To: design team
Subject: kick-off, tracked deck carrier

Machine builders who equip survey and inspection teams want a ready-made vehicle to bring small multicopters and their gear to a site. We will supply a remotely driven, battery-electric tracked carrier with a flat deck, two rod stations, a tow hitch and a corner antenna. Customers add their own equipment. We supply no launching, guiding or release gear.

**Volume and cost:** 100 a year, middle-priced. Repair with ordinary tools matters more than looks.

**Size:** at most 2.25 m long, 1.1 m wide and 2.1 m high with antenna. Deck at least 1.2 x 0.5 m, no higher than 0.6 m. At least 150 mm clear under the middle of the hull.

**Mass and load:** 230 kg empty, 150 kg payload. Laden ground pressure below 16 kPa. The deck takes 1,500 N in its middle, the front bar 500 N downward anywhere.

**Driving:** 6 km/h on paving. Turn on the spot, and climb and hold a 25 degree slope, with payload. Three hours at an average draw of 1.1 kW from a 51.2 V supply.

**Towing:** a 50 mm ball to ISO 1103, pulled with 3,300 N.

**Stations:** two pairs of 25.4 mm rods, 172 mm apart along the vehicle; the front pair upright, the rear pair leaning 4.5 degrees rearward. Each pair carries a fixed, inert four-armed mock-up with corners on a 344 mm square, so that customers can judge room. A rod takes a 50 N push at its top.

**Environment and safety:** mud, rain and dust, IP54 for the electrics. It must stop from either end and on loss of the radio link, and a dead vehicle must be towable.

**Making:** we are a general fabrication and machine shop with sheet, tube, welding, turning, milling, woodworking and plastics printing. Moulders, foundries, forges, extruders, platers and electronics assemblers are within reach.

## Design

**What the ground asks**

I start with the contact patch. My mass estimate comes to about 261 kg, already over the 230 kg asked, so I size everything at 261 + 150 = 411 kg, or 4,030 N. Four road wheels a side, 260 mm apart, put 780 mm of track on the ground. With 180 mm tracks the pressure is 4,030 / (2 x 0.78 x 0.18) = 14.4 kPa. A 130 mm track would save mass and width, but gives 19.9 kPa and fails.

I buy a 180 x 72 x 41 rubber track with steel cords and inner lugs. Nine teeth at 72 mm pitch give a pitch radius of 103 mm, so 6 km/h is 154 rpm at the sprocket.

On a 25 degree slope, gravity alone asks 411 x 9.81 x sin 25° x 0.103 / 2 = 88 Nm per sprocket. With rolling resistance I estimate 135 Nm, and 130 Nm for a turn on the spot. Level running takes about 50 Nm laden and 32 Nm empty.

**Fitting two drives between the walls**

A 1.8 kW, 4,500 rpm motor gives 3.8 Nm. Through 30:1 at 93% that is 106 Nm, which I rate at 105 Nm continuous, and the controller allows 170 Nm at peak. The laden slope and turn therefore lie between rated and peak, and the motor's thermistor limits them to a minute or so. A larger motor would cure that, at a cost in mass I already lack.

The obvious layout is motor, gearbox and sprocket on one line. Motor and brake are 211 mm long, so two pairs take 422 mm of the hull's 506 mm inside width. That leaves 42 mm a side for a 30:1 gearbox, which is too little. I use helical-bevel gearboxes and lay each motor along its wall. The 5 Nm motor brake holds 5 x 30 = 150 Nm, against the 88 Nm of the slope. A Bowden cable from the rear wall lifts each brake so that a dead vehicle can be towed.

The sprocket runs 142 mm outboard of the wall bearing. A single 6206 cannot take that overhang, so the gearbox would have to. Instead the 42CrMo4 shaft's outer end runs in a self-aligning pillow block on the side frame. The pillow block locates the shaft, and the 6206 floats 2 mm each way. At peak, the key's pressure in the hub is 170,000 / 15 / (3 x 42) = 90 MPa.

The sprocket is an acetal star between two aluminium rims. The star drives the lugs, the rims carry the belt, and mud leaves through holes in the inner rim. The star is milled, and can be replaced without scrapping the hub or rims.

**Carrying the tracks 145 mm off the hull**

The hull is 1.9 mm S235 sheet, with floor, bow and end walls in one piece bent five times. Each track carries 2,016 N at 145 mm from the wall, a moment of 292 Nm. Spread over 780 mm of wall sheet, that is 292,000 / (780 x 1.9² / 6) = 620 MPa, far past yield. So two U frames of S355 tube stand inside the hull, each a deep cross member between two posts, and each in line with a gusseted outrigger. The rear frame stands nearer the load's middle and takes 58% of the moment, 168 Nm, so its post's full section sees 168,000 / 1,570 = 107 MPa. The bolt hole there is filled by a welded boss, and that weld needs testing.

Outside, a laser-cut plate lies on the wall and a 25.4 x 38.1 mm beam runs from sprocket to idler. Outriggers join them into a welded side frame.

Fixing all eight wheels would be simplest, but then a stone under one lifts its neighbours. The front pair on each side rocks 10 degrees each way on bronze bushes, against rubber buffers, which moves each wheel about 23 mm. The rear pair is fixed. A V link carries the outer end of its last axle, and a bolted tab holds the rocker. That saves bushes and seals and gives up some compliance at the rear.

Wheels are turned aluminium hubs with two natural rubber tyres each, running astride the lugs. The 35 mm gap is the same through wheels, sprocket and idler, so the 30 mm lug base has 2.5 mm each side.

**Keeping the track on**

A rigid screw would let the loop slacken and tighten as the bogie swings. I put a spring between the M16 screw and the idler's slide. Compressed 25 mm at about 27 N/mm, it pushes with some 670 N, which leaves about 400 N in the track. The slide can recoil 12 mm and take up 10 mm. Running the screw back 40 mm frees the track for fitting.

**Deck, hitch and stations**

The deck is 12 mm plywood, 1,350 x 600 mm, sealed by a foam gasket and held by 24 M6 screws. Its top is at 527 mm, above the tracks, so cargo can overhang them.

The hitch is a welded tube frame on four M12 bolts. Their nuts bear on an angle in each rear corner, tied to the side wall by seven M6 screws, so the thin rear wall does not take the pull alone. The ball's shank is held by an M10 bolt in double shear: 3,300 / 2 / 58 = 28 MPa.

The front bar stands on two arms and a strut. With 500 N at the bar's end, the nearer arm takes 1.4 times the load: 500 x 1.4 x 259 / 1,990 = 91 MPa, ignoring strut and braces.

Station feet are printed in PETG, with ribbed sockets for the rods. The mock-ups are bolted down and the collars screwed to the rods, so nothing there moves.

**Power and stopping**

The battery holds 51.2 x 72 = 3,690 Wh, or 3.3 hours at 1.1 kW. It sits low in the middle, with heavy leads kept to the rear bay. Current passes a 150 A fuse, a 100 A breaker and a contactor to two 100 A controllers. A stop button at each end and the radio's link-loss contacts act through a two-channel safety relay. It opens the contactor and lets both brakes close whatever the processor does. A fan blows filtered air through the hull. Small leads between the front and rear bays run in wall ducts, and no lead crosses a moving joint.

**Making and servicing a hundred a year**

Profiles are laser-cut, frames are sawn tube and welded, and axles and hubs are turned. Only the tyre earns a mould, at 1,600 a year. Printing suits the few odd plastic shapes.

The hull is welded, painted and fitted with its drives. Sprockets go on the shafts, then the complete side frames are bolted on, then the pillow blocks, return rollers and tracks. The end walls' fittings, the end frames, the rest of the electrics, the deck with its station feet and last the rods follow. The deck lifts off for access to the electrics. Changing a sprocket or shaft seal means taking the side frame off, which I accept for the outer bearing.

**Check against the brief**

- Length 2,010 mm (limit 2,250), width 990 mm over the link bolts (1,100), height 1,860 mm (2,100): met.
- Deck size and height: met, 1,350 x 600 mm against 1,200 x 500, and 527 mm high against 600.
- Clearance: met, 168 mm under the middle against 150. The side plates' pivot ears hang to 96 mm beside the hull.
- Mass: missed, about 261 kg against 230. I see no cheap way to take out 31 kg, so I ask the buyer: may the empty carrier weigh 261 kg plus the track guards called for below?
- Payload of 150 kg and 1,500 N in mid-deck: to be tested.
- Ground pressure: met, 14.4 kPa averaged over the tracks' full width, against 16.
- 6 km/h: met at the nominal 51.2 V, by calculation. The motors need 4,630 rpm, so below about 49.4 V it is missed slightly. A faster motor winding or a lower gear ratio must cure that, with the torque worked out again.
- Laden slope and turn: to be tested; the estimated torque is there for only about a minute at a time. I ask the buyer whether that is long enough; if not, it needs larger motors. The brakes have the torque to hold, 150 Nm against 88. Nose downhill, though, that pull of 88 / 0.103 = 850 N a track runs over the idler and drives its slide onto the recoil stop. It also exceeds the 700 N or so at which the front bogie tips, so the bogie's balance and the load on that stop have to be worked out before holding is tested.
- Three hours at 1.1 kW: met by a new battery, 3.3 hours on its full nominal charge. Steady full speed draws more and shortens it. Age and cold shorten it too, and a loss of 11% uses up the margin, so the charge left in a cold, aged battery is still to be worked out.
- Ball to ISO 1103: met, a 50 mm ball bought to that standard. 3,300 N pull: to be tested on the whole frame.
- Front bar: to be tested at its welds and the front wall.
- Station layout: met, with 25.4 mm rods 172 mm apart, the front pair upright, the rear leaning 4.5 degrees rearward, and mock-up corners on a 344 mm square. 50 N on a rod: to be tested.
- IP54: to be tested.
- Stops and dead towing: provided, to be tested.
- Repair with ordinary tools: to be tested; a sprocket change is the hardest job.
- Middle price: not costed; parts and hours must be priced before release.

The sprockets run open, so people must keep clear of them. Beside a deck that people load, that is not enough: before release, fixed guards must keep hands out where each track runs onto its sprocket, idler and return roller. That need is missed: the model does not have these guards yet. Their shape has to be worked out, because hands can get in through the 126 mm between side beam and top run, down the 36 mm between side rail and track, and from below and the ends. The guards must also stay clear of the track while the front wheels move about 23 mm and the idler recoils 12 mm, let mud out, and leave the tension screw's nuts within reach of a spanner.

design.py (build123d, millimetres) builds the pieces and their assembly, and ends with product, the parts list, where each made piece names the folder of its shop programs. Its other words: bodies: what moves as one, the first standing still; joins: how the copies of a body hold; joints: a tree, each at 0 in the pose drawn; stops: copies that meet at the end of a range; couples: gears, screws, belts and cables; followers: pushed along until they touch; rolls: how it runs on the floor; springs: their two ends; cables: drawn only; order: each copy with the way it comes from, and how far; show: about six seconds of the product at work; along: threaded on before the wire is fixed; bends: pressed aside as the other moves; carries: the load of its use; yearly: how many are made in a year; spec: the ratings, loads, sizes and flows of such a product; drives: what moves each axis; tools: tool points with their payload. Part 1 of 4:

FILE: design.py
"""Remotely driven tracked carrier with a flat deck, two rod stations, a tow hitch and a corner antenna.

X runs from the hitch to the front, Z is up. "Out" is a distance from the middle plane; side -1 is the right side.
"""

import math
from collections import namedtuple

from build123d import *


Section = namedtuple("Section", "w h wall r")
Tapped = namedtuple("Tapped", "size thread drilled")
Station = namedtuple("Station", "x lean lift")
SIDES = (-1, 1)
BASE = (Align.CENTER, Align.CENTER, Align.MIN)

# Stock, in the nearest inch sizes
THIN_SHEET, HULL_SHEET, THICK_SHEET = 1.52, 1.9, 3.04
LIGHT_PLATE, PLATE, MEDIUM_PLATE, HEAVY_PLATE = 4.76, 6.35, 9.53, 12.7
RIM = Section(25.4, 25.4, 1.6, 2.4)
RIM_END = Section(69.85, 25.4, 1.6, 2.4)
SIDE_RAIL = Section(19.05, 31.75, 1.6, 2.4)
CROSS = Section(25.4, 38.1, 2.4, 3.6)
BEARER = Section(25.4, CROSS.h, 1.6, 2.4)
POST = Section(25.4, 25.4, 2.8, 4.2)
BEAM = Section(25.4, 38.1, 3.2, 4.8)
OUTRIGGER = Section(31.75, 31.75, 2.4, 3.6)
LOOP = Section(25.4, 38.1, 1.6, 2.4)
FLAT_BAR = Section(38.1, 19.05, 1.6, 2.4)
TOW_BAR = Section(38.1, 38.1, 2.8, 4.2)
STAY = Section(19.05, 19.05, 1.6, 2.4)
FRONT_ARM = Section(50.8, 25.4, 1.6, 2.4)
FRONT_STRUT = Section(25.4, 25.4, 1.6, 2.4)
FRONT_BAR = Section(38.1, 38.1, 1.6, 2.4)

# Threads and fits
PITCH = {3: 0.5, 4: 0.7, 5: 0.8, 6: 1, 8: 1.25, 10: 1.5, 12: 1.75, 16: 2}
TAP_DRILL = {3: 2.5, 4: 3.3, 5: 4.2, 6: 5, 8: 6.8, 10: 8.5, 12: 10.2, 16: 14}
CLEAR = {3: 3.4, 4: 4.5, 5: 5.5, 6: 6.6, 8: 9, 10: 11, 12: 13.5, 16: 17.5}
CLOSE_M8 = 8.5
LEAD_IN, TAP_MOUTH = 0.5, 0.3
RUNNING = 0.04  # off a shaft that turns or slips in an H7 bore
SEAT = 0.01  # on a k5 bearing seat
SLIP = 0.01  # off a g6 seat, on which a standing inner ring slides until its bolt clamps it
PRESS, PLASTIC_PRESS = 0.02, 0.08  # off a bore that takes a ring or bush: in metal, and in acetal
POINT = 1 / math.tan(math.radians(59))  # a drill's point, for each mm of radius

# Hull. The left side of the whole vehicle mirrors the right
HULL_REAR, HULL_FRONT, HULL_OUT = -712, 700, 255
HULL_BOTTOM, HULL_TOP = 168, 511
BOW_X, BOW_Z = 470, 385  # where the floor rises, and where it meets the front wall
STERN_STEP = ((HULL_REAR, 214), (-640, 214), (-584, HULL_BOTTOM))
FLOOR_BEND = 2
HULL_IN, FLOOR_TOP = HULL_OUT - HULL_SHEET, HULL_BOTTOM + HULL_SHEET
WALL_TOP = HULL_TOP - RIM_END.h  # the end walls butt under their rim tubes
RIM_OUT = HULL_OUT + RIM.w / 2
SIDE_RAIL_Z, SIDE_RAIL_END = 431, 580
CROSS_TOP = FLOOR_TOP + CROSS.h
RIM_BOLT_X = -99  # a bolt blanks a fixing point in the side of each rim rail
DUCT_SCREW_Z, DUCT_SCREW_X = 464, [190 * k for k in range(-3, 4)]
DUCT_LENGTH, DUCT_WIDTH, DUCT_UNDER, DUCT_BACK, DUCT_LIP = 1200, 42, 436, 42, 20
CLINCH_HOLE = 8.7
RIVET_NUT_D, RIVET_NUT_FLANGE_D, RIVET_NUT_FLANGE, RIVET_NUT_THREAD = 9, 13, 1.5, (4.5, 12)  # M6, as set; its bulge is left out

# Deck
DECK_LENGTH, DECK_WIDTH, DECK_THICK, DECK_CORNER = 1350, 600, 12, 5
DECK_NUT_HEAD = 4  # the deck seats on the spacer heads of its rivet nuts
GASKET_THICK, GASKET_END = 6, 643  # foam, squeezed by a third, so that it still seals where the rim is 1 out of flat
DECK_UNDER = HULL_TOP + DECK_NUT_HEAD
DECK_TOP = DECK_UNDER + DECK_THICK
DECK_SCREW_X = [160 * k for k in range(-4, 5)]
DECK_END_X, DECK_END_Y = 658, (-140, 0, 140)
DECK_SCREWS = [(x, s * RIM_OUT) for s in SIDES for x in DECK_SCREW_X] + [(s * DECK_END_X, y) for s in SIDES for y in DECK_END_Y]
COUNTERSINK = 13.5

# Track: a 180 x 72 x 41 rubber track, with three staggered rows of blocks and a thick, smooth band along its outer edge
TRACK_OUT, TRACK_WIDTH, TRACK_PITCH, TRACK_LINKS = 400, 180, 72, 41
CARCASS, TREAD = 11, 16
BAND_THICK, BAND_WIDE, BAND_EDGE, BAND_RIB, BAND_RIB_END = 20, 46, 7, 18, 6
TREAD_LONG, TREAD_WIDE, TREAD_POINT, TREAD_ROW_STEP, TREAD_DRAFT, TREAD_ROOT = 58, 72, 21, 58, 18, 6
TREAD_AT_EDGE = 8  # the half blocks fall to this height at the inner edge
LUG_HIGH, LUG_BASE, LUG_TIP = 28, (40, 30), (20, 24)  # drive and guide lugs, along and across the belt

# Running gear. It runs open, without guards
GEAR_X, SPROCKET_X, IDLER_X, END_Z = -14, -535, 537, 300  # the loop round these is as long as the track's cords
TEETH = 9
PITCH_R = TEETH * TRACK_PITCH / math.tau
END_D = round(2 * PITCH_R - CARCASS, 1)
# The lugs run in the same gap through sprocket, road wheels and idler. Their flanks taper, and the gap's edges are eased
RIM_THICK, GUIDE_GAP, GUIDE_EASE, ROOT_D = HEAVY_PLATE, 35, 1.5, 132
END_WIDTH = GUIDE_GAP + 2 * RIM_THICK
WHEEL_D, WHEEL_STEP = 150, 260
WHEEL_Z = TREAD + CARCASS + WHEEL_D / 2
WHEEL_X = [GEAR_X + WHEEL_STEP * k for k in (-1.5, -0.5, 0.5, 1.5)]
PIVOT_RISE, BOGIE_SWING = 20, 10
PIVOT_X = [GEAR_X + WHEEL_STEP * k for k in (-1, 1)]
PIVOT_Z = WHEEL_Z + PIVOT_RISE

# Road wheel
AXLE_D, BEARING_D, BEARING_W, COLLAR_D, HUB_BORE = 20, 47, 14, 28, 41  # two 6204 bearings
HUB_D, HUB_WIDTH, HUB_WAIST = 100, 144, 54
TYRE_WIDTH, TYRE_DRAFT, TYRE_SHOULDER, TYRE_EDGE = (HUB_WIDTH - GUIDE_GAP) / 2, 0.6, 7, 3
TYRE_WRAP, TYRE_WRAP_D = 4, 88  # the rubber is vulcanised round the drum's inner edge, which takes the lugs' side thrust
DRUM_WIDTH = TYRE_WIDTH - TYRE_WRAP
DISH_D, DISH = 88, 6
BACK_DISH = 36
HUB_HOLE, HUB_HOLE_CIRCLE, HUB_HOLES = 14, 71, 6
HUB_IN = TRACK_OUT - HUB_WIDTH / 2
WHEEL_SEATS = (HUB_IN + BACK_DISH, HUB_IN + HUB_WIDTH - DISH - BEARING_W)
WHEEL_FACE = WHEEL_SEATS[1] + BEARING_W
SPACER_D, SPACER_BORE = 25.4, 20.6
AXLE_TAP = Tapped(12, 27, 33)
CLAMP_GAP = 0.5  # an axle ends this far short of the face that its bolt clamps

# Side frame. The beam runs in one piece from the idler's slide to the sprocket, whose pillow block stands on it
PILLOW_HIGH, PILLOW_LONG, PILLOW_WIDE, PILLOW_FOOT, PILLOW_BOLTS, PILLOW_HOLE = 28.6, 108, 32, 4, 86, 11.5  # SBPP205
PILLOW_RING, PILLOW_RING_IN = 27, 7.5  # width of its inner ring, and how much of that lies inboard of the middle
PILLOW_BOLT_X = [SPROCKET_X + s * PILLOW_BOLTS / 2 for s in SIDES]
FRAME_OUT = HULL_OUT + LIGHT_PLATE
BEAM_Z, BEAM_OUT, BEAM_REAR, BEAM_FRONT = END_Z - PILLOW_HIGH - BEAM.h / 2, 464, -592, 554
BEAM_IN, BEAM_MID, BEAM_UNDER, BEAM_TOP = BEAM_OUT - BEAM.w, BEAM_OUT - BEAM.w / 2, BEAM_Z - BEAM.h / 2, BEAM_Z + BEAM.h / 2
BEAM_DRAIN_X, BEAM_DRAIN_D = (5, 30), 5
# Two U frames, each a deep cross member between two posts, take the tracks' leverage off the hull sheet. One stands over the
# front pivot, the other as near the rear one as the motors allow
FRAME_X, POST_UPPER, POST_BOLT_Z, POST_MOUTH = (-205, PIVOT_X[1]), 345, 220, 18
POST_IN = HULL_IN - POST.w
BEARER_X, BEARER_OUT = -560, 135  # carries the tray's rear end
CROSS_X, OUTRIGGER_X = (BEARER_X, *FRAME_X), (-350, *FRAME_X)
OUTRIGGER_GUSSET = (90, 52)
POST_BOLTS = [(x, POST_BOLT_Z) for x in FRAME_X]
FRAME_REAR, FRAME_FRONT, FRAME_UNDER, FRAME_TOP = -412, 585, 206, 330
FRAME_BOLTS = [(FRAME_X[0] + 35, 312), (FRAME_X[1] - 35, 312), (380, 312), (-388, 228), (-290, 228), (300, 250)]
FRAME_WINDOWS, FRAME_WINDOW_HIGH = ((-278, 280, 96), (-98, 264, 124), (106, 264, 188), (395, 258, 130)), 68  # x, z, length
BRACKET_EARS = (115, 85)  # the bolts of the rear and the front bracket, to each side of its pivot
BRACKET_BOLT_X = [x + s * ear for x, ear in zip(PIVOT_X, BRACKET_EARS) for s in SIDES]
BRACKET_NOSE = 29
BEAM_HOLE, BEAM_BOSS_D, BEAM_SLEEVE_WALL = 16, 15.875, 2.4  # sleeves welded through the beam keep its bolts from crushing it
WELD_MOUTH = 20  # their seams fill a chamfer and are dressed flush

# Bogie
ROCKER_OUT = HUB_IN - 2
ROCKER_IN = ROCKER_OUT - MEDIUM_PLATE
ROCKER_MID = ROCKER_OUT - MEDIUM_PLATE / 2
ROCKER_EYE, FORK_ROOT, FORK_TIP, PRONG = 23, 100, 150, 18
PAD_D, PAD_THICK, PAD_THREAD, PAD_STUD, STRIKER = 40, 20, 8, 45, 44  # two rubber buffers, screwed on one stud through the outrigger
TAB_AT, TAB_WIDE, TAB_EYE = (OUTRIGGER_X[0], 213), 54, 18  # the rear rocker is bolted to this tab
PIN_D, PIN_STUB, PIN_TAP = 20, 16, Tapped(10, 21, 26)
ROCKER_SHAFT_D = 28.575  # the rear rocker stands still, so it is welded on a plain shaft
GREASE_TAP, GREASE_HOLE, GREASE_AT, NIPPLE_ROOM = Tapped(6, 8, 56), 3, 412, 18  # grease enters between the bushes, and leaves under the V-rings' lips
V_RING_D, V_RING_W, V_RING_BORE, V_RING_PRESS = 40, 6, 31, 0.8  # it is stretched onto the tube, and its lip is bent back by the face
BUSH_D, BUSH_LONG, BUSH_FLANGE_D, BUSH_FLANGE = 26, 25, 32, 3
PIVOT_TUBE_D, PIVOT_TUBE_STEP, PIVOT_TUBE_BORE = 34.925, BUSH_FLANGE_D, 25.4
BOSS_D, BOSS_THICK, BOSS_CIRCLE, BOSS_TAP = 54, 19, 38, Tapped(8, 12, 15)
END_PLAY = 0.6  # at each end, since the frame is welded
TUBE_IN = FRAME_OUT + END_PLAY + BUSH_FLANGE
TUBE_OUT = BEAM_OUT - BOSS_THICK - END_PLAY - BUSH_FLANGE

# The V link is bolted to the rear bracket at two points, given from the pivot, and carries the outer end of the last wheel's axle.
# So only the front bogies rock
LINK_IN, LINK_WIDE, LINK_COLLAR_D = 477, 34, 22
BRACKET_TOP, BRACKET_EYE = BEAM_Z - PIVOT_Z, 41
LINK_POINTS = ((-BRACKET_EARS[0], BRACKET_TOP), (0, BRACKET_EYE))

# Idler and return roller
IDLER_AXLE_D, IDLER_BEARING_D, IDLER_BEARING_W, IDLER_BORE = 25, 52, 15, 46  # two 6205 bearings
IDLER_COLLAR_D, IDLER_SHOULDER, IDLER_SPACER_D, IDLER_SPACER_BORE = 31, 8, 31.75, 26.15
IDLER_DISH_D, IDLER_SPACE, IDLER_HOLE, IDLER_HOLE_CIRCLE = 160, 22, 36, 108
IDLER_SEATS = (TRACK_OUT - IDLER_SPACE / 2 - IDLER_BEARING_W, TRACK_OUT + IDLER_SPACE / 2)
IDLER_TIP_D, TOLERANCE_RING_D = 24, IDLER_BEARING_D + 2  # tolerance rings keep the bearings tight in warm acetal
ROLLER_D, ROLLER_IN, ROLLER_DISH_D, ROLLER_DISH = 80, 316, 64, 4
ROLLER_Z = END_Z + END_D / 2 - ROLLER_D / 2
ROLLER_SEATS = (ROLLER_IN + ROLLER_DISH, ROLLER_IN + ROLLER_DISH + BEARING_W + IDLER_SPACE)

# Tensioner. The screw turns in the front lug and pushes the idler's slide: two cheeks that are bolted together above and below the beam
SCREW_Z, SCREW_LONG, DRIVE_NUT_X = END_Z, 540, 300
LUG_X, LUG_THICK, LUG_CROWN, LUG_HOLE = (-70, 120), 19.05, 16, 16.5
SLIDE_PLAY = 0.4  # on each side of the beam
SLIDE_WIDE, CHEEK_IN, CHEEK_OUT = BEAM.w + 2 * SLIDE_PLAY, BEAM_IN - SLIDE_PLAY, BEAM_OUT + SLIDE_PLAY
CHEEK_REAR, CHEEK_FRONT, CHEEK_UNDER, CHEEK_SHOULDER, CHEEK_EYE = 397, 559, 215, (468, 299), 22
CHEEK_UPPER_X, CHEEK_UPPER_Z, CHEEK_LOWER_X, CHEEK_ARCH = (410, 490), 280, (410, 444, 530), (60, 22)
# It pushes through a plunger and a spring, which lie in a barrel between the cheeks. They keep about 400 N in the track. The front
# bogie's swing makes the loop 15 longer or 11 shorter, which the idler follows 9 back or 7 forward. The bogie would tip at 700 N
SPRING_WIRE, SPRING_D, SPRING_COILS, SPRING_FREE, SPRING_FITTED = 4.3, 22, 23, 165, 140
BARREL_REAR, BARREL_FRONT, BARREL_HIGH, BARREL_BORE, BARREL_FLOOR = 340, 520, 44.45, 23, 7
PLUNGER_D, PLUNGER_HEAD = 22.6, 12
STOP_PIN_D, STOP_PIN_BORE, STOP_PIN_LONG, STOP_PIN_DROP = 6, 3.6, 26, 11.5  # ISO 8752 spring pin, as fitted
RECOIL, TAKE_UP = 12, 10  # back until the plunger's stem meets the barrel's floor, and forward until its head meets the stop pin
SLIDE_BACK = 40  # with the screw run back, which gives 68 of slack to fit the track
SPRING_REAR = BARREL_FRONT - BARREL_FLOOR - SPRING_FITTED
SCREW_TIP = SPRING_REAR - PLUNGER_HEAD

# Track drive
SHAFT_D, SHAFT_IN, SHAFT_END_D, SHAFT_SHOULDER_D, SHAFT_COLLAR_D, SHAFT_COLLAR = 30, 182, 25, 35, 40, 6
KEY_W, KEY_H, KEY_LONG, KEY_SUNK, KEYWAY = 8, 7, 50, 4, 3.3  # DIN 6885 A
WALL_BEARING_D, WALL_BEARING_W, FLOAT = 62, 16, 2  # 6206; its outer ring floats this far each way, since the pillow block locates the shaft
SEAL_D, SEAL_W = 47, 7  # it runs on the shaft's shoulder, so its lips pass the keyway clear
DRIVE_FLANGE_D, DRIVE_FLANGE, DRIVE_SPIGOT_D, DRIVE_SPIGOT, DRIVE_CIRCLE, DRIVE_GASKET = 130, 9, 80, 5, 108, 1
LAND_D, LAND = 94, 0.8  # the housing clamps the wall with this land, which squeezes the gasket round it by a fifth
HOUSING_IN, HOUSING_FACE, HOUSING_OUT = HULL_IN - DRIVE_SPIGOT, HULL_OUT + LAND, 279
STACK_IN, STACK_OUT = TRACK_OUT - END_WIDTH / 2, TRACK_OUT + END_WIDTH / 2
SPROCKET_HUB_IN, SPROCKET_FLANGE_D, SPROCKET_PILOT, SPROCKET_CIRCLE = 362, 92, 50, 74
KEY_OUT = (SHAFT_IN + 4 + KEY_LONG / 2, TRACK_OUT - 4)
# An acetal star between the two rims drives the lugs. Screws in steel sleeves clamp the three, and mud leaves each pocket through the inner rim
TOOTH_WIDE, STAR_ROOT_D, STAR_FILLET, STAR_BORE, STAR_CIRCLE = 22, 134, 6, 88, 124
STAR_SCREW_SINK, MUD_HOLE, MUD_CIRCLE = 18, 20, 150
RATIO = 30
MOTOR_OUT, MOTOR_REACH, MOTOR_FLANGE, MOTOR_SPIGOT, MOTOR_CIRCLE, MOTOR_SHAFT = HULL_IN - 60, 97, 110, 95, 130, 19  # 110 frame
MOTOR_X, MOTOR_PLATE, MOTOR_LONG, BRAKE_LONG, RELEASE_RISE = SPROCKET_X + MOTOR_REACH, 12, 165, 46, 82

# Hitch frame
LOOP_OUT = 250
LOOP_MID, LOOP_IN = LOOP_OUT - LOOP.w / 2, LOOP_OUT - LOOP.w
HITCH_FACE, POST_X, POST_TOP = HULL_REAR - PLATE, -908, 452
UPPER_LOOP = ((HITCH_FACE, 484), (-760, 484), (POST_X + LOOP.h / 2, 444))
LOWER_LOOP = ((POST_X, POST_TOP), (POST_X, 350), (-800, 254), (HITCH_FACE, 243))
HITCH_FOOT_Y, HITCH_FOOT_Z = (186, 254), (222, 506)
HITCH_BOLT_OUT, HITCH_BOLT_Z = 234, (290, 446)
# Their nuts bear on an angle in each corner of the hull, which a column of screws ties to the side wall
ANGLE_LONG, ANGLE_SHORT, ANGLE_Z = 50.8, 38.1, (260, 476)
ANGLE_SCREWS = [(-672, 272 + 28 * k) for k in range(5)] + [(-697, 367), (-697, DUCT_SCREW_Z)]
TIE_Y, TIE_WIDE, TIE_THICK, TOP_BAR_HOLE_OUT = (-165, 0, 165), 7.6, 1.6, 112
ARM_BOLT_AT = 60  # a bolt blanks a fixing point this far along each arm
TOP_BAR_OUT = 246
TOW_X, TOW_Z = -880, 332
STRUT_FOOT, STRUT_HEAD, STRUT_X = 60, 115, (POST_X + TOW_X) / 2
STAY_OUT, TIE_AT = 213, (-770, 252)
GUSSET_LONG, GUSSET_HIGH, GUSSET_Z = 42, 88, 412
RECEIVER_END, SHANK, SHANK_LONG, SHANK_END = -972, 31.75, 92, -1015
SHANK_CORNER = 3.2  # clears the corners of the receiver's bore
BALL_X, BALL_D, BALL_RISE, HITCH_PIN_X = -994, 50, 36, -958  # ISO 1103
HITCH_PIN_HOLE = 10.2
SHACKLE_AT, SHACKLE_PIN, SHACKLE_ROOT = (-940, 462), 10, (414, 468)  # the lug is welded to the post and to the top bar

# Antenna
ANTENNA_X, ANTENNA_OUT, ANTENNA_STUB, ANTENNA_D, ANTENNA_TIP = -846, 282, 32, 37, 1860
ANTENNA_BASE = ((42, 52), (55, 166), (48, 252))  # diameter, and height above the block
MOUNT_LONG, MOUNT_HIGH, MOUNT_Z, MOUNT_SCREWS = 124, 54, 445, (96, 30)
MOUNT_IN, MOUNT_TOP = LOOP_OUT + MEDIUM_PLATE, MOUNT_Z + MOUNT_HIGH / 2
MOUNT_THICK = 2 * (ANTENNA_OUT - MOUNT_IN)
LIMITER_D, LIMITER_BORE, LIMITER_LONG, LIMITER_HOLE = 12.7, 9.5, GUIDE_GAP, 13  # steel sleeves take the clamping force of M8 screws through plastic

# Front frame, which lies in one rising plane
FRONT_FACE, FRONT_Z, FRONT_TILT = HULL_FRONT + PLATE, 428, 17
FRONT_REACH, FRONT_ARM_OUT, FRONT_BAR_OUT = 252, LOOP_OUT - FRONT_ARM.w / 2, 405
FRONT_STRUT_Y, BRACE_WIDE, BRACE_ROOT, BRACE_OUT = 85, 15, 44, 392
FRONT_GUSSET_LONG, FRONT_GUSSET_Z, FRONT_GUSSET_BOLT = 34, (392, 496), (20, 480)  # a bolt blanks the fixing point in its ear
BAR_PAD, BAR_PAD_Y = (24, 48), -145
FRONT_FOOT_WIDE, FRONT_FOOT_Z, FRONT_BOLT_INSET, FRONT_BOLT_Z = 94, (388, 492), 48, (404, 470)  # bolts beside the bow's bend and the rim

# Deck stations: the middle of each, the lean of its rods, and how much higher its sockets and bridge stand.
# The cross, saddle and knobs between the rods are a fixed, inert stand-in for a load that is no part of the vehicle, and the collars are
# screwed fast to the rods
STATIONS = (Station(-458, -4.5, 0), Station(480, 0, 15))
FOOT_LONG, FOOT_WIDE, FOOT_THICK, FOOT_BOLTS = 320, 150, 5, (280, 110)
RIB_BOLT_STEP = 134  # four more bolts, beside the cross ribs, hold a push on a rod
ROD_D, ROD_WALL, ROD_STEP, ROD_SEAT, ROD_LONG, ROD_BOLT_Z = 25.4, 1.6, 172, 10, 1012, (94, 144)
SOCKET_D, SOCKET_HIGH, ROD_PLAY = 33, 104, 0.5
ROD_COLLAR_Z, ROD_COLLAR_D, ROD_COLLAR_LONG, ROD_RING_D, ROD_RING = 108, 31, 77, 41, 8
RIB_REACH, RIB_HIGH, RIB_THICK, RIB_VALLEY = 64, 84, 14, 12
BRIDGE_TOP, BRIDGE_THICK, BRIDGE_WIDE, ARCH_RISE = 80, 14, 28, 36
ARM_TIPS, ARM_ROOT, ARM_END, ARM_PAD = (344, 344), 24, 15, 36
SADDLE_SECTIONS = ((-140, 30, 12), (-100, 46, 30), (-50, 56, 36), (50, 56, 36), (100, 40, 30))  # y, width, height
SADDLE_EDGE, SADDLE_WALL, SADDLE_RIB, SADDLE_SCREW_X, SADDLE_SEAT = 9, 3, 16, 14, 26
SADDLE_WINDOWS, SADDLE_WINDOW = (-78, -32, 32, 72), (30, 14)
SADDLE_TAB, SADDLE_TAB_LEAN = (18, 12, 44), 20
KNOB_STEPS, KNOB_TAP = ((30, 0, 7), (36, 7, 27), (24, 27, 32), (9, 32, 46)), Tapped(6, 12, 15)  # diameter, from, to

# Equipment inside the hull
TRAY_REAR, TRAY_WAIST, TRAY_FRONT, TRAY_LANE, TRAY_OUT, TRAY_LIP = -615, -222, 460, 128, 204, 42
TRAY_WINDOW, TRAY_WINDOW_X, TRAY_WINDOW_STEP, BAY_WINDOW = (244, 140), 42, 164, (76, 180)
TRAY_UNDER, TRAY_SCREW_Y = CROSS_TOP + RIVET_NUT_FLANGE, 116
TRAY_TOP = TRAY_UNDER + PLATE
TRAY_SCREWS = [(x, s * TRAY_SCREW_Y) for x in CROSS_X for s in SIDES]
BATTERY_X, BATTERY_LONG, BATTERY_WIDE, BATTERY_HIGH, MAT = -14, 400, 396, 190, 4
BATTERY_TOP = TRAY_TOP + MAT + BATTERY_HIGH
HANDLE_STEP, HANDLE_LONG, HANDLE_HIGH, HANDLE_BAR = 220, 130, 44, 14
STRAP_Y, STRAP_WIDE, STRAP_FOOT, STRAP_PAD, STRAP_SQUEEZE = 110, 30, 26, 3, 0.6
STRAP_SCREW_X = [BATTERY_X + s * (BATTERY_LONG / 2 + 19) for s in SIDES]
CONTROLLER_X, CONTROLLER_Y, CONTROLLER_SCREWS = -520, 62, (162, 70)
BLOCK_X, BLOCK_SCREWS = -385, 210
FUSE_AT, FUSE_SCREWS = (-280, -60), 100
CONTACTOR_AT, CONTACTOR_SCREWS = (-280, 60), 74
BAY_X, BAY_Y, CONVERTER_SCREWS, RADIO_SCREWS = 350, 150, 124, 154
RELAY_X, RELAY_SCREWS = 228, 124
BOARD_LONG, BOARD_WIDE, BOARD_THICK, BOARD_SCREWS, BOARD_HOLE, BOARD_STAND = 110, 90, 1.6, (100, 80), 3.2, 10
BOARD_PLUGS = {"supply": (-33, -37), "contactor": (-11, -37), "right brake": (11, -37), "battery": (33, -37),
               "radio": (-35, 37), "fan": (-18, 37), "drives": (-4, 37), "stop": (14, 37), "left brake": (33, 37)}
HOOD_LONG, HOOD_WIDE, HOOD_HIGH, HOOD_FOOT = 130, 96, 56, 20
HOOD_SCREWS = (HOOD_LONG + HOOD_FOOT + 4, 60)
# Openings in the end walls: y, z, diameter
REAR_STOP, FRONT_STOP, ISOLATOR, CHARGE_SOCKET = (0, 445, 22.4), (-58, 460, 22.4), (0, 345, 50.5), (-70, 280, 30.4)
REAR_CAMERA, FRONT_CAMERA = (122, 350, 12.4), (-120, 455, 12.4)
REAR_GLANDS, FRONT_GLAND = ((-150, 385, 16.4), (165, 455, 16.4)), (-60, 408, 16.4)
RELEASE_KNOBS = [(s * 135, 292, 16.4) for s in SIDES]
# The fan blows about 50 m3/h of filtered air from the front, over battery and drives, and out at the rear. With the hull's skin that sheds 27 W/K:
# the 330 W lost in level running warm the inside by 12 K, and the 750 W at rated torque by 28 K
AIR_IN, AIR_OUT = (112, 438, 76), (-90, 438, 76)
FAN, FAN_DEEP, FAN_SCREWS, GRILLE, GRILLE_DEEP = 80, 38, 71.5, 88, 10
ISOLATOR_SCREWS = 70


# ---------------------------------------------------------------- ways of building

def ring_of(diameter, count, start=0):
    """The points of a bolt circle."""
    turns = [math.radians(start + 360 * k / count) for k in range(count)]
    return [(diameter / 2 * math.cos(a), diameter / 2 * math.sin(a)) for a in turns]


def corners(long, wide):
    return [(a * long / 2, b * wide / 2) for a in SIDES for b in SIDES]


def swung(point, degrees):
    a = math.radians(degrees)
    return (point[0] * math.cos(a) - point[1] * math.sin(a), point[0] * math.sin(a) + point[1] * math.cos(a))


def contour(steps, way=1, lead=LEAD_IN):
    """(radius, z) along turned steps (diameter, from, to), with a lead-in on each outer corner; way -1 for a bore."""
    points = []
    for k, (d, z0, z1) in enumerate(steps):
        r = d / 2
        before = steps[k - 1][0] if k else d - way * 10
        after = steps[k + 1][0] if k + 1 < len(steps) else d - way * 10
        points += [(r - way * lead, z0), (r, z0 + lead)] if min(way * (d - before), z1 - z0) > 2 * lead else [(r, z0)]
        points += [(r, z1 - lead), (r - way * lead, z1)] if min(way * (d - after), z1 - z0) > 2 * lead else [(r, z1)]
    return points


def tapped_hole(tap):
    """The room of a blind tapped hole that runs up Z from 0."""
    r, core = tap.size / 2, TAP_DRILL[tap.size] / 2
    with BuildPart() as hole:
        with BuildSketch(Plane.XZ):
            Polygon((0, 0), (r + TAP_MOUTH, 0), (r, TAP_MOUTH), (r, tap.thread), (core, tap.thread), (core, tap.drilled), (0, tap.drilled + core * POINT), align=None)
        revolve(axis=Axis.Z)
    return hole.part


def turned(outside, bore=(), taps=(None, None), lead=LEAD_IN):
    """A piece turned about Z, with a bore right through or a tapped hole in either end."""
    z0, z1 = outside[0][1], outside[-1][2]
    inside = contour(bore, -1) if bore else [(0, z0), (0, z1)]
    with BuildPart() as piece:
        with BuildSketch(Plane.XZ):
            Polygon(*contour(outside, lead=lead), *inside[::-1], align=None)
        revolve(axis=Axis.Z)
        for tap, face, way in zip(taps, (z0, z1), (1, -1)):
            if tap:
                with Locations(Plane((0, 0, face), z_dir=(0, 0, way))):
                    add(tapped_hole(tap), mode=Mode.SUBTRACT)
    return piece.part


def box_tube(section, length, start=0, end=0, mitre=0):
    """Box tube along X from 0 to length. Its ends lean by start and end degrees over its height, and by mitre over its width."""
    w, h, wall, r = section
    lean = lambda degrees: math.tan(math.radians(degrees))
    with BuildPart() as tube:
        with BuildSketch(Plane.YZ.offset(-w - h)):
            RectangleRounded(w, h, r)
            RectangleRounded(w - 2 * wall, h - 2 * wall, r - wall, mode=Mode.SUBTRACT)
        extrude(amount=length + 2 * (w + h))
        split(bisect_by=Plane((0, 0, 0), z_dir=(1, -lean(mitre), -lean(start))), keep=Keep.TOP)
        split(bisect_by=Plane((length, 0, 0), z_dir=(1, -lean(mitre), -lean(end))), keep=Keep.BOTTOM)
    return tube.part


def members(line, first, last):
    """(place, length, start, end) of mitred tubes along a line in XZ, whose two ends are cut square to the headings first and last."""
    headings = [math.degrees(math.atan2(b[1] - a[1], b[0] - a[0])) % 360 for a, b in zip(line, line[1:])]
    cuts = [first, *[(a + b) / 2 for a, b in zip(headings, headings[1:])], last]
    return [(Pos(a[0], 0, a[1]) * Rot(0, -heading, 0), math.dist(a, b), heading - cuts[k], heading - cuts[k + 1])
            for k, (a, b, heading) in enumerate(zip(line, line[1:], headings))]


def beside(line, offset):
    """A line of straights, moved to its left by offset."""
    ways = [(Vector(b) - Vector(a)).normalized() for a, b in zip(line, line[1:])]
    lefts = [Vector(-w.Y, w.X) for w in ways]
    moves = [lefts[0], *[(a + b) / (1 + a.dot(b)) for a, b in zip(lefts, lefts[1:])], lefts[-1]]
    return [tuple(Vector(p) + m * offset)[:2] for p, m in zip(line, moves)]


def folded(line, thick, radius):
    """The section of a bent sheet that lies to the left of line; radius is the inside of each bend."""
    other = beside(line, thick)
    with BuildSketch() as section:
        Polygon(*line, *other[::-1], align=None)
        for a, b, c, opposite in zip(line, line[1:], line[2:], other[1:]):
            left = (Vector(b) - Vector(a)).cross(Vector(c) - Vector(b)).Z > 0
            fillet(section.vertices().sort_by_distance(Vector(b))[0], radius + thick * left)
            fillet(section.vertices().sort_by_distance(Vector(opposite))[0], radius + thick * (not left))
    return section.sketch


def rounded_outline(points, radius):
    with BuildSketch() as outline:
        Polygon(*points, align=None)
        fillet(outline.vertices(), radius)
    return outline.sketch


def discs(diameter, points):
    with BuildSketch() as holes:
        with Locations(*points):
            Circle(diameter / 2)
    return holes.sketch


def pegs(diameter, depth, plane, points):
    """Round bodies that start on a plane and run along its normal: bosses, or holes if they are subtracted."""
    with BuildPart() as bodies:
        with BuildSketch(plane):
            with Locations(*points):
                Circle(diameter / 2)
        extrude(amount=depth)
    return bodies.part


def rings(*steps):
    """A part of coaxial rings (outside, bore, from, to)."""
    with BuildPart() as piece:
        for outside, bore, z0, z1 in steps:
            with BuildSketch(Plane.XY.offset(z0)):
                Circle(outside / 2)
                if bore:
                    Circle(bore / 2, mode=Mode.SUBTRACT)
            extrude(amount=z1 - z0)
    return piece.part


# ---------------------------------------------------------------- hull and deck

FLOOR_LINE = ((HULL_REAR, WALL_TOP), *STERN_STEP, (BOW_X, HULL_BOTTOM), (HULL_FRONT, BOW_Z), (HULL_FRONT, WALL_TOP))
HITCH_BOLTS = [(s * HITCH_BOLT_OUT, z) for s in SIDES for z in HITCH_BOLT_Z]
FRONT_FEET = ((-FRONT_ARM_OUT, 1), (FRONT_ARM_OUT, -1), (0, 1))  # y of each tube, and the side of it on which the bolts stand
FRONT_BOLTS = [(y + way * FRONT_BOLT_INSET, z) for y, way in FRONT_FEET for z in FRONT_BOLT_Z]
ISOLATOR_BOLTS = [(ISOLATOR[0] + s * ISOLATOR_SCREWS / 2, ISOLATOR[1]) for s in SIDES]
INLET_BOLTS, OUTLET_BOLTS = ([(y + a, z + b) for a, b in corners(FAN_SCREWS, FAN_SCREWS)] for y, z, d in (AIR_IN, AIR_OUT))
DRIVE_BOLTS = ring_of(DRIVE_CIRCLE, 6)


def make_hull_floor():
    """Rear wall, floor, bow and front wall in one bent sheet."""
    with BuildPart() as floor:
        extrude(Plane.XZ * folded(FLOOR_LINE, HULL_SHEET, FLOOR_BEND), HULL_IN, both=True)
        with BuildSketch(Plane.YZ.offset(HULL_REAR)):
            for y, z, d in (REAR_STOP, ISOLATOR, CHARGE_SOCKET, AIR_OUT, REAR_CAMERA, *REAR_GLANDS, *RELEASE_KNOBS):
                add(discs(d, [(y, z)]))
            add(discs(CLEAR[12], HITCH_BOLTS))
            add(discs(CLEAR[5], ISOLATOR_BOLTS))
            add(discs(CLEAR[4], OUTLET_BOLTS))
        extrude(amount=HULL_SHEET, mode=Mode.SUBTRACT)
        with BuildSketch(Plane.YZ.offset(HULL_FRONT)):
            for y, z, d in (FRONT_STOP, AIR_IN, FRONT_CAMERA, FRONT_GLAND):
                add(discs(d, [(y, z)]))
            add(discs(CLEAR[10], FRONT_BOLTS))
            add(discs(CLEAR[4], INLET_BOLTS))
        extrude(amount=-HULL_SHEET, mode=Mode.SUBTRACT)
    return floor.part


def make_hull_side():
    with BuildPart() as side:
        with BuildSketch() as outline:
            Polygon((HULL_REAR, HULL_TOP), *FLOOR_LINE[1:-1], (HULL_FRONT, HULL_TOP), align=None)
            fillet(outline.vertices().filter_by_position(Axis.Y, HULL_BOTTOM, BOW_Z), FLOOR_BEND + HULL_SHEET)
            with Locations((SPROCKET_X, END_Z)):
                Circle(DRIVE_SPIGOT_D / 2 + 0.2, mode=Mode.SUBTRACT)
                add(discs(CLEAR[8], DRIVE_BOLTS), mode=Mode.SUBTRACT)
            add(discs(CLEAR[10], FRAME_BOLTS + POST_BOLTS), mode=Mode.SUBTRACT)
            add(discs(CLEAR[12], [(GEAR_X, ROLLER_Z)]), mode=Mode.SUBTRACT)
            add(discs(CLEAR[6], [(x, DUCT_SCREW_Z) for x in DUCT_SCREW_X] + ANGLE_SCREWS), mode=Mode.SUBTRACT)
        extrude(amount=HULL_SHEET)
    return side.part


def top_wall(section):
    """The plane from which holes pierce a tube's upper wall only."""
    return Plane.XY.offset(section.h / 2 - section.wall)


RIM_RAIL_HOLES = [(x - HULL_REAR, 0) for x in DECK_SCREW_X]
RIM_END_X = (HULL_REAR + RIM_END.w / 2, HULL_FRONT - RIM_END.w / 2)
RIM_END_HOLES = [[(HULL_IN + y, x - s * DECK_END_X) for y in DECK_END_Y] for s, x in zip(SIDES, RIM_END_X)]
CROSS_HOLES, BEARER_HOLES = ([(half + s * TRAY_SCREW_Y, 0) for s in SIDES] for half in (POST_IN, BEARER_OUT))


def drilled_tube(section, length, holes, d=RIVET_NUT_D):
    """Box tube with holes in its upper wall."""
    with BuildPart() as tube:
        add(box_tube(section, length))
        add(pegs(d, section.wall, top_wall(section), holes), mode=Mode.SUBTRACT)
    return tube.part


def cross_drilled(tube, section, x, d=RIVET_NUT_D):
    """A box tube with a hole through both side walls."""
    with BuildPart() as piece:
        add(tube)
        add(pegs(d, section.w, Plane.XZ.offset(-section.w / 2), [(x, 0)]), mode=Mode.SUBTRACT)
    return piece.part


def make_rim_rail():
    return cross_drilled(drilled_tube(RIM, HULL_FRONT - HULL_REAR, RIM_RAIL_HOLES), RIM, RIM_BOLT_X - HULL_REAR)


def make_rear_rim():
    return drilled_tube(RIM_END, 2 * HULL_IN, RIM_END_HOLES[0])


def make_front_rim():
    return drilled_tube(RIM_END, 2 * HULL_IN, RIM_END_HOLES[1])


def make_cross_member():
    return drilled_tube(CROSS, 2 * POST_IN, CROSS_HOLES)


def make_tray_bearer():
    return drilled_tube(BEARER, 2 * BEARER_OUT, BEARER_HOLES)


def sleeved_tube(section, length, places, mouth):
    """Box tube with holes across it for welded sleeves, chamfered for the seams."""
    with BuildPart() as tube:
        add(box_tube(section, length))
        for s in SIDES:
            with Locations(*[Plane((x, s * section.w / 2, 0), z_dir=(0, s, 0)) for x in places]):
                CounterSinkHole(BEAM_HOLE / 2, mouth / 2, section.w / 2, counter_sink_angle=90)
    return tube.part


POST_HOLES = [POST_BOLT_Z - FLOOR_TOP]


def make_hull_post():
    return sleeved_tube(POST, POST_UPPER - FLOOR_TOP, POST_HOLES, POST_MOUTH)


def make_post_boss():
    return rings((BEAM_BOSS_D, 10, 0, POST.w))


def make_side_rail():
    return box_tube(SIDE_RAIL, SIDE_RAIL_END - HULL_REAR)


ANGLE_MID = sum(ANGLE_Z) / 2
ANGLE_TAPS = [(x - HULL_REAR - HULL_SHEET, z - ANGLE_MID) for x, z in ANGLE_SCREWS]
ANGLE_BOLTS = [(HULL_IN - HITCH_BOLT_OUT, z - ANGLE_MID) for z in HITCH_BOLT_Z]


def corner_angle(way):
    """Upright, with its heel on Z: the long leg runs along X on the side wall, the short one along Y on the rear wall. way -1 turns the holes over."""
    with BuildPart() as angle:
        with BuildSketch():
            Rectangle(ANGLE_LONG, LIGHT_PLATE, align=Align.MIN)
            Rectangle(LIGHT_PLATE, ANGLE_SHORT, align=Align.MIN)
        extrude(amount=ANGLE_MID - ANGLE_Z[0], both=True)
        add(pegs(6, -LIGHT_PLATE, Plane.XZ, [(x, way * z) for x, z in ANGLE_TAPS]), mode=Mode.SUBTRACT)
        add(pegs(CLEAR[12], LIGHT_PLATE, Plane.YZ, [(y, way * z) for y, z in ANGLE_BOLTS]), mode=Mode.SUBTRACT)
    return angle.part


def make_right_corner_angle():
    return corner_angle(1)


def make_left_corner_angle():
    return corner_angle(-1)


FOOT_HOLES = corners(*FOOT_BOLTS) + corners(RIB_BOLT_STEP, FOOT_BOLTS[1])
STATION_BOLTS = [(x + a, b) for x, lean, lift in STATIONS for a, b in FOOT_HOLES]


def make_deck():
    with BuildPart() as deck:
        with BuildSketch():
            RectangleRounded(DECK_LENGTH, DECK_WIDTH, DECK_CORNER)
            add(discs(CLEAR[6], STATION_BOLTS), mode=Mode.SUBTRACT)
        extrude(amount=DECK_THICK)
        with Locations(*[(x, y, DECK_THICK) for x, y in DECK_SCREWS]):
            CounterSinkHole(CLEAR[6] / 2, COUNTERSINK / 2, counter_sink_angle=90)
    return deck.part


def make_deck_gasket():
    with BuildPart() as gasket:
        with BuildSketch():
            RectangleRounded(DECK_LENGTH - 4, 2 * RIM_OUT + 22, DECK_CORNER)
            RectangleRounded(2 * GASKET_END, 2 * HULL_IN, DECK_CORNER, mode=Mode.SUBTRACT)
            add(discs(RIVET_NUT_FLANGE_D + 0.5, DECK_SCREWS), mode=Mode.SUBTRACT)
        extrude(amount=GASKET_THICK)
    return gasket.part


# ---------------------------------------------------------------- side frame

def make_frame_plate():
    """Lies on the hull wall; carries the inner ends of both pivots, the return roller and the idler axle."""
    outline = [(FRAME_REAR, FRAME_TOP), (FRAME_REAR, FRAME_UNDER)]
    for x in PIVOT_X:
        outline += [(x - 85, FRAME_UNDER), (x - 22, PIVOT_Z - 26), (x + 22, PIVOT_Z - 26), (x + 85, FRAME_UNDER)]
    outline += [(IDLER_X - 90, FRAME_UNDER), (FRAME_FRONT, END_Z - 36), (FRAME_FRONT, FRAME_TOP + 4), (IDLER_X - 90, FRAME_TOP + 4),
                (GEAR_X + 60, FRAME_TOP), (GEAR_X + 18, ROLLER_Z + 22), (GEAR_X - 18, ROLLER_Z + 22), (GEAR_X - 60, FRAME_TOP)]
    with BuildPart() as plate:
        with BuildSketch():
            add(rounded_outline(outline, 8))
            with Locations((FRAME_FRONT, END_Z)):
                SlotCenterToCenter(2 * (FRAME_FRONT - IDLER_X + SLIDE_BACK + 2), IDLER_TIP_D + 0.6, mode=Mode.SUBTRACT)
            for x, z, long in FRAME_WINDOWS:
                with Locations((x, z)):
                    RectangleRounded(long, FRAME_WINDOW_HIGH, 16, mode=Mode.SUBTRACT)
            with Locations(*[(x, PIVOT_Z) for x in PIVOT_X]):
                Circle(PIN_STUB / 2, mode=Mode.SUBTRACT)
                add(rounded_outline([(0, 30), (28, 78), (-28, 78)], 7), mode=Mode.SUBTRACT)
            add(discs(CLEAR[10], FRAME_BOLTS + POST_BOLTS), mode=Mode.SUBTRACT)
            add(discs(CLEAR[12], [(GEAR_X, ROLLER_Z)]), mode=Mode.SUBTRACT)
        extrude(amount=LIGHT_PLATE)
    return plate.part


def make_outrigger():
    return box_tube(OUTRIGGER, BEAM_IN - FRAME_OUT)


def make_front_outrigger():
    return cross_drilled(make_outrigger(), OUTRIGGER, ROCKER_MID - FRAME_OUT, CLEAR[8])


def make_rocker_tab():
    """Straddles the rear outrigger from below; drawn about its bolt."""
    seat, top = BEAM_Z - OUTRIGGER.h / 2 - TAB_AT[1], BEAM_Z + 8 - TAB_AT[1]
    with BuildPart() as tab:
        with BuildSketch():
            add(rounded_outline([(-TAB_EYE, -TAB_EYE), (TAB_EYE, -TAB_EYE), (TAB_WIDE / 2, top), (-TAB_WIDE / 2, top)], 3))
            with Locations((0, seat)):
                RectangleRounded(OUTRIGGER.w + 0.5, OUTRIGGER.h, 2, align=(Align.CENTER, Align.MIN), mode=Mode.SUBTRACT)
            Circle(CLEAR[12] / 2, mode=Mode.SUBTRACT)
        extrude(amount=PLATE)
    return tab.part


def make_outrigger_gusset():
    long, high = OUTRIGGER_GUSSET
    with BuildPart() as gusset:
        with BuildSketch():
            Polygon((5, 0), (long, 0), (long, 6), (8, high), (0, high), (0, 5), align=None)
        extrude(amount=THICK_SHEET)
    return gusset.part


BEAM_HOLES = [x - BEAM_REAR for x in BRACKET_BOLT_X]
BEAM_DRAINS = [(x - BEAM_REAR, 0) for x in BEAM_DRAIN_X]
PILLOW_HOLES = [x - BEAM_REAR for x in PILLOW_BOLT_X]


def make_side_beam():
    with BuildPart() as beam:
        add(sleeved_tube(BEAM, BEAM_FRONT - BEAM_REAR, BEAM_HOLES, WELD_MOUTH))
        for s in SIDES:
            with Locations(*[Plane((x, 0, s * BEAM.h / 2), z_dir=(0, 0, s)) for x in PILLOW_HOLES]):
                CounterSinkHole(BEAM_HOLE / 2, WELD_MOUTH / 2, BEAM.h / 2, counter_sink_angle=90)
        add(pegs(BEAM_DRAIN_D, -BEAM.wall, Plane.XZ.offset(BEAM.w / 2), BEAM_DRAINS), mode=Mode.SUBTRACT)
    return beam.part


def make_beam_sleeve():
    return rings((BEAM_BOSS_D, BEAM_BOSS_D - 2 * BEAM_SLEEVE_WALL, 0, BEAM.w))


def make_pillow_sleeve():
    return rings((BEAM_BOSS_D, BEAM_BOSS_D - 2 * BEAM_SLEEVE_WALL, 0, BEAM.h))


BOSS_BOLTS = ring_of(BOSS_CIRCLE, 3, 30)


def bracket(ear, windows, sag=0):
    """A V about the pivot, with flanks that clear both tyres; its top edge sags by so much."""
    top = BRACKET_TOP + 17
    with BuildPart() as plate:
        with BuildSketch():
            with BuildLine():
                ThreePointArc((-BRACKET_NOSE, 0), (0, -BRACKET_NOSE), (BRACKET_NOSE, 0))
                for s in SIDES:
                    RadiusArc((s * BRACKET_NOSE, 0), (s * (ear + 6), BRACKET_TOP - 16), s * 135)
                    ThreePointArc((s * (ear + 6), BRACKET_TOP - 16), (s * (ear + 17), BRACKET_TOP), (s * ear, top))
                if sag:
                    ThreePointArc((-ear, top), (0, top - sag), (ear, top))
                else:
                    Line((-ear, top), (ear, top))
            make_face()
            add(windows, mode=Mode.SUBTRACT)
            add(discs(CLEAR[10], [(-ear, BRACKET_TOP), (ear, BRACKET_TOP), (0, BRACKET_EYE)]), mode=Mode.SUBTRACT)
            add(discs(CLEAR[8], BOSS_BOLTS), mode=Mode.SUBTRACT)
        extrude(amount=PLATE)
    return plate.part


def make_rear_bracket():
    return bracket(BRACKET_EARS[0], rounded_outline([(-30, 92), (0, 84), (30, 92), (12, 66), (-12, 66)], 3), sag=28)


def make_front_bracket():
    return bracket(BRACKET_EARS[1], [rounded_outline([(0, 52), (46, BRACKET_TOP - 18), (-46, BRACKET_TOP - 18)], 6), discs(NIPPLE_ROOM, [(0, 0)])])


# ---------------------------------------------------------------- bogie

ROCKER_AXLES = [(s * WHEEL_STEP / 2, -PIVOT_RISE) for s in SIDES]
ROCKER_LOCK = (TAB_AT[0] - PIVOT_X[0], TAB_AT[1] - PIVOT_Z)
PAD_FACE = OUTRIGGER.w / 2 + PAD_THICK


def rocker(upper, window, hub, lock=()):
    """A plate from axle to axle; upper is its outline above the pivot, from front to rear, hub what is welded through it, and lock the place of a bolt."""
    (rear, z), (front, _) = ROCKER_AXLES
    with BuildPart() as plate:
        with BuildSketch() as shape:
            Polygon((rear, z + ROCKER_EYE), (rear, z - ROCKER_EYE), (0, -32), (front, z - ROCKER_EYE), (front, z + ROCKER_EYE), *upper, align=None)
            fillet([v for v in shape.vertices() if v.Y > ROCKER_EYE / 2], 4)
            add(discs(2 * ROCKER_EYE, ROCKER_AXLES))
            add(discs(AXLE_D, ROCKER_AXLES), mode=Mode.SUBTRACT)
            Circle(hub / 2 + 0.15, mode=Mode.SUBTRACT)
            add(rounded_outline(window, 6), mode=Mode.SUBTRACT)
            if lock:
                add(discs(CLEAR[12], [lock]), mode=Mode.SUBTRACT)
        extrude(amount=MEDIUM_PLATE)
    return plate.part


def make_front_rocker():
    """Its fork carries two strikers, which meet the buffers on the outrigger at either end of the swing."""
    root, tip = (swung((PAD_FACE + LIGHT_PLATE, z), -BOGIE_SWING) for z in (FORK_ROOT, FORK_TIP))
    prong = [(28, 22), (36, 48), (root[0] + PRONG, root[1] - 8), (tip[0] + PRONG - 6, tip[1] - 2), tip, root]
    return rocker(prong + [(-x, z) for x, z in prong[::-1]], [(-10, 34), (10, 34), (39, 72), (-39, 72)], PIVOT_TUBE_STEP)


def make_rear_rocker():
    """Its horn is bolted to the tab on the rear outrigger, as the V link holds it outside."""
    x, z = ROCKER_LOCK
    horn = [(26, 26), (x + 12, z + TAB_EYE), (x - TAB_EYE, z + TAB_EYE), (x - TAB_EYE, 14)]
    return rocker(horn, [(x + 2, 24), (-22, 24), (x + 2, z - 18)], ROCKER_SHAFT_D, ROCKER_LOCK)


def make_striker():
    with BuildPart() as striker:
        with BuildSketch():
            RectangleRounded(STRIKER, STRIKER, 10)
        extrude(amount=LIGHT_PLATE)
    return striker.part

def make_v_link():
    """Two curved legs from the last wheel's axle to the rear bracket."""
    axle = ROCKER_AXLES[0]
    with BuildPart() as link:
        with BuildSketch():
            for point, bow, wide in zip(LINK_POINTS, (220, 130), (LINK_WIDE, LINK_WIDE - 4)):
                with BuildLine(mode=Mode.PRIVATE) as leg:
                    RadiusArc(axle, point, bow)
                SlotArc(leg.edge(), wide)
            add(discs(LINK_WIDE + 8, [axle]))
            add(discs(CLEAR[12], [axle]), mode=Mode.SUBTRACT)
            add(discs(CLEAR[10], LINK_POINTS), mode=Mode.SUBTRACT)
        extrude(amount=PLATE)
    return link.part


# Turned pieces are drawn with Z as "out": steps outside, steps of the bore, the tapped hole in each end, and the chamfer on outer corners.
Turning = namedtuple("Turning", "outside bore taps lead", defaults=((), (None, None), LEAD_IN))


def seats(first, second, dish_d, start, end, seat=BEARING_D - PRESS, wide=BEARING_W, shoulder=HUB_BORE):
    """The bore of a wheel: a dish in each face, two tight seats for bearings, and the shoulder between them."""
    return [(dish_d, start, first), (seat, first, first + wide), (shoulder, first + wide, second), (seat, second, second + wide), (dish_d, second + wide, end)]


def spacer(d, bore, length):
    return Turning([(d, 0, length)], [(bore, 0, length)])


HUB_OUT = HUB_IN + HUB_WIDTH
WAIST_IN, WAIST_OUT = HUB_IN + DRUM_WIDTH, HUB_OUT - DRUM_WIDTH
WHEEL_HUB = Turning([(HUB_D, HUB_IN, WAIST_IN), (HUB_WAIST, WAIST_IN, WAIST_OUT), (HUB_D, WAIST_OUT, HUB_OUT)], seats(*WHEEL_SEATS, DISH_D, HUB_IN, HUB_OUT))
WHEEL_AXLE = Turning([(AXLE_D - RUNNING, ROCKER_IN + CLAMP_GAP, ROCKER_OUT), (COLLAR_D, ROCKER_OUT, WHEEL_SEATS[0]),
                      (AXLE_D - SLIP, WHEEL_SEATS[0], WHEEL_FACE - CLAMP_GAP)], taps=(AXLE_TAP, AXLE_TAP))
WHEEL_SPACER = spacer(SPACER_D, SPACER_BORE, WHEEL_SEATS[1] - WHEEL_SEATS[0] - BEARING_W)
LINK_SPACER = spacer(COLLAR_D, 13, LINK_IN - WHEEL_FACE)
LINK_COLLAR = spacer(LINK_COLLAR_D, CLEAR[10], LINK_IN - BEAM_OUT - PLATE)
PIVOT_PIN = Turning([(PIN_STUB - RUNNING, HULL_OUT + CLAMP_GAP, FRAME_OUT), (PIN_D - RUNNING, FRAME_OUT, BEAM_OUT - CLAMP_GAP)], taps=(PIN_TAP, GREASE_TAP))
BOSS_FACE = BEAM_OUT - BOSS_THICK
ROCKER_SHAFT = Turning([PIVOT_PIN.outside[0], (ROCKER_SHAFT_D, FRAME_OUT, BOSS_FACE - END_PLAY), (PIN_D - RUNNING, BOSS_FACE - END_PLAY, BEAM_OUT - CLAMP_GAP)], taps=(PIN_TAP, None))
BUSH_SEAT = BUSH_LONG - BUSH_FLANGE + 1
PIVOT_TUBE = Turning([(PIVOT_TUBE_STEP, TUBE_IN, ROCKER_OUT), (PIVOT_TUBE_D, ROCKER_OUT, TUBE_OUT - V_RING_W), (PIVOT_TUBE_STEP, TUBE_OUT - V_RING_W, TUBE_OUT)],
                     [(BUSH_D - PRESS, TUBE_IN, TUBE_IN + BUSH_SEAT), (PIVOT_TUBE_BORE, TUBE_IN + BUSH_SEAT, TUBE_OUT - BUSH_SEAT), (BUSH_D - PRESS, TUBE_OUT - BUSH_SEAT, TUBE_OUT)])
PIVOT_BOSS = spacer(BOSS_D, PIN_D, BOSS_THICK)


def with_holes(turning, diameter, points, depth=None):
    """A turned piece with a ring of holes along its axis."""
    start, end = turning.outside[0][1], turning.outside[-1][2]
    with BuildPart() as piece:
        add(turned(*turning))
        add(pegs(diameter, depth or end - start, Plane.XY.offset(start), points), mode=Mode.SUBTRACT)
    return piece.part


def make_wheel_hub():
    return with_holes(WHEEL_HUB, HUB_HOLE, ring_of(HUB_HOLE_CIRCLE, HUB_HOLES))


def make_tyre():
    """Z runs from the drum's free face toward the lugs."""
    drum, tread, wrap = HUB_D / 2, WHEEL_D / 2, TYRE_WRAP_D / 2
    with BuildPart() as tyre:
        with BuildSketch(Plane.XZ) as section:
            Polygon((drum, LEAD_IN), (tread, LEAD_IN + TYRE_DRAFT), (tread, TYRE_WIDTH - TYRE_DRAFT), (wrap, TYRE_WIDTH), (wrap, DRUM_WIDTH),
                    (drum - LEAD_IN, DRUM_WIDTH), (drum, DRUM_WIDTH - LEAD_IN), align=None)
            for corner, radius in zip(section.vertices().group_by(Axis.X)[-1].sort_by(Axis.Y), (TYRE_SHOULDER, TYRE_EDGE)):
                fillet(section.vertices().sort_by_distance(corner)[0], radius)
        revolve(axis=Axis.Z)
    return tyre.part


def make_wheel_axle():
    return turned(*WHEEL_AXLE)


def make_wheel_spacer():
    return turned(*WHEEL_SPACER)


def make_link_spacer():
    return turned(*LINK_SPACER)


def make_link_collar():
    return turned(*LINK_COLLAR)


def make_pivot_pin():
    with BuildPart() as pin:
        add(turned(*PIVOT_PIN))
        add(pegs(GREASE_HOLE, PIN_D, Plane.YZ.offset(-PIN_D / 2), [(0, GREASE_AT)]), mode=Mode.SUBTRACT)
    return pin.part


def make_rocker_shaft():
    return turned(*ROCKER_SHAFT)


def make_pivot_tube():
    return turned(*PIVOT_TUBE)


def make_pivot_boss():
    """Tapped blind from the face at 0, so that the other is smooth for the V-ring."""
    with BuildPart() as boss:
        add(turned(*PIVOT_BOSS))
        with Locations(*BOSS_BOLTS):
            add(tapped_hole(BOSS_TAP), mode=Mode.SUBTRACT)
    return boss.part


# ---------------------------------------------------------------- idler, tensioner and return roller

GAP_IN, GAP_OUT = TRACK_OUT - GUIDE_GAP / 2, TRACK_OUT + GUIDE_GAP / 2
IDLER_FACE = IDLER_SEATS[1] + IDLER_BEARING_W
IDLER = Turning([(END_D, STACK_IN, GAP_IN), (ROOT_D, GAP_IN, GAP_OUT), (END_D, GAP_OUT, STACK_OUT)],
                seats(*IDLER_SEATS, IDLER_DISH_D, STACK_IN, STACK_OUT, TOLERANCE_RING_D - PLASTIC_PRESS, IDLER_BEARING_W, IDLER_BORE), lead=GUIDE_EASE)
IDLER_AXLE = Turning([(IDLER_TIP_D, HULL_OUT + 1, IDLER_SEATS[0] - IDLER_SHOULDER), (IDLER_COLLAR_D, IDLER_SEATS[0] - IDLER_SHOULDER, IDLER_SEATS[0]),
                      (IDLER_AXLE_D - SLIP, IDLER_SEATS[0], IDLER_FACE), (IDLER_AXLE_D - RUNNING, IDLER_FACE, CHEEK_OUT - CLAMP_GAP)], taps=(None, AXLE_TAP))
IDLER_SPACER = spacer(IDLER_SPACER_D, IDLER_SPACER_BORE, IDLER_SPACE)
IDLER_COLLAR = spacer(IDLER_COLLAR_D + 3, IDLER_AXLE_D + 0.2, CHEEK_IN - PLATE - IDLER_FACE)
AXLE_SPACER, CHEEK_SPACER = spacer(IDLER_SPACER_D, IDLER_SPACER_BORE, SLIDE_WIDE), spacer(LIMITER_D, LIMITER_BORE, SLIDE_WIDE)
SPRING_BORE = SPRING_D - 2 * SPRING_WIRE
SPRING_PLUNGER = Turning([(PLUNGER_D, -PLUNGER_HEAD, 0), (SPRING_BORE - 0.6, 0, SPRING_FITTED - RECOIL)])
# The stop pin passes under the screw and through the edge of the barrel's bore, where the rim of the plunger meets it
STOP_PIN = (SCREW_TIP - TAKE_UP - math.sqrt((STOP_PIN_D / 2) ** 2 - (STOP_PIN_DROP - PLUNGER_D / 2 + LEAD_IN) ** 2), SCREW_Z - STOP_PIN_DROP)
STOP_PIN_HOLE = (STOP_PIN[0] - BARREL_REAR, -STOP_PIN_DROP)
UPPER_BOLTS, LOWER_BOLTS = [(x, CHEEK_UPPER_Z) for x in CHEEK_UPPER_X], [(x, BEAM_UNDER - SLIDE_PLAY - LIMITER_D / 2) for x in CHEEK_LOWER_X]
CHEEK_BOLTS = UPPER_BOLTS + LOWER_BOLTS
CHEEK_HOLES, BARREL_HOLES = [(x - IDLER_X, z - END_Z) for x, z in CHEEK_BOLTS], [(x - BARREL_REAR, z - SCREW_Z) for x, z in UPPER_BOLTS]
BARREL_LONG, BARREL_MID = BARREL_FRONT - BARREL_REAR, BEAM_TOP + SLIDE_PLAY + BARREL_HIGH / 2 - SCREW_Z
ROLLER_SPACER = spacer(SPACER_D, SPACER_BORE, IDLER_SPACE)
ROLLER_FACE = ROLLER_SEATS[1] + BEARING_W
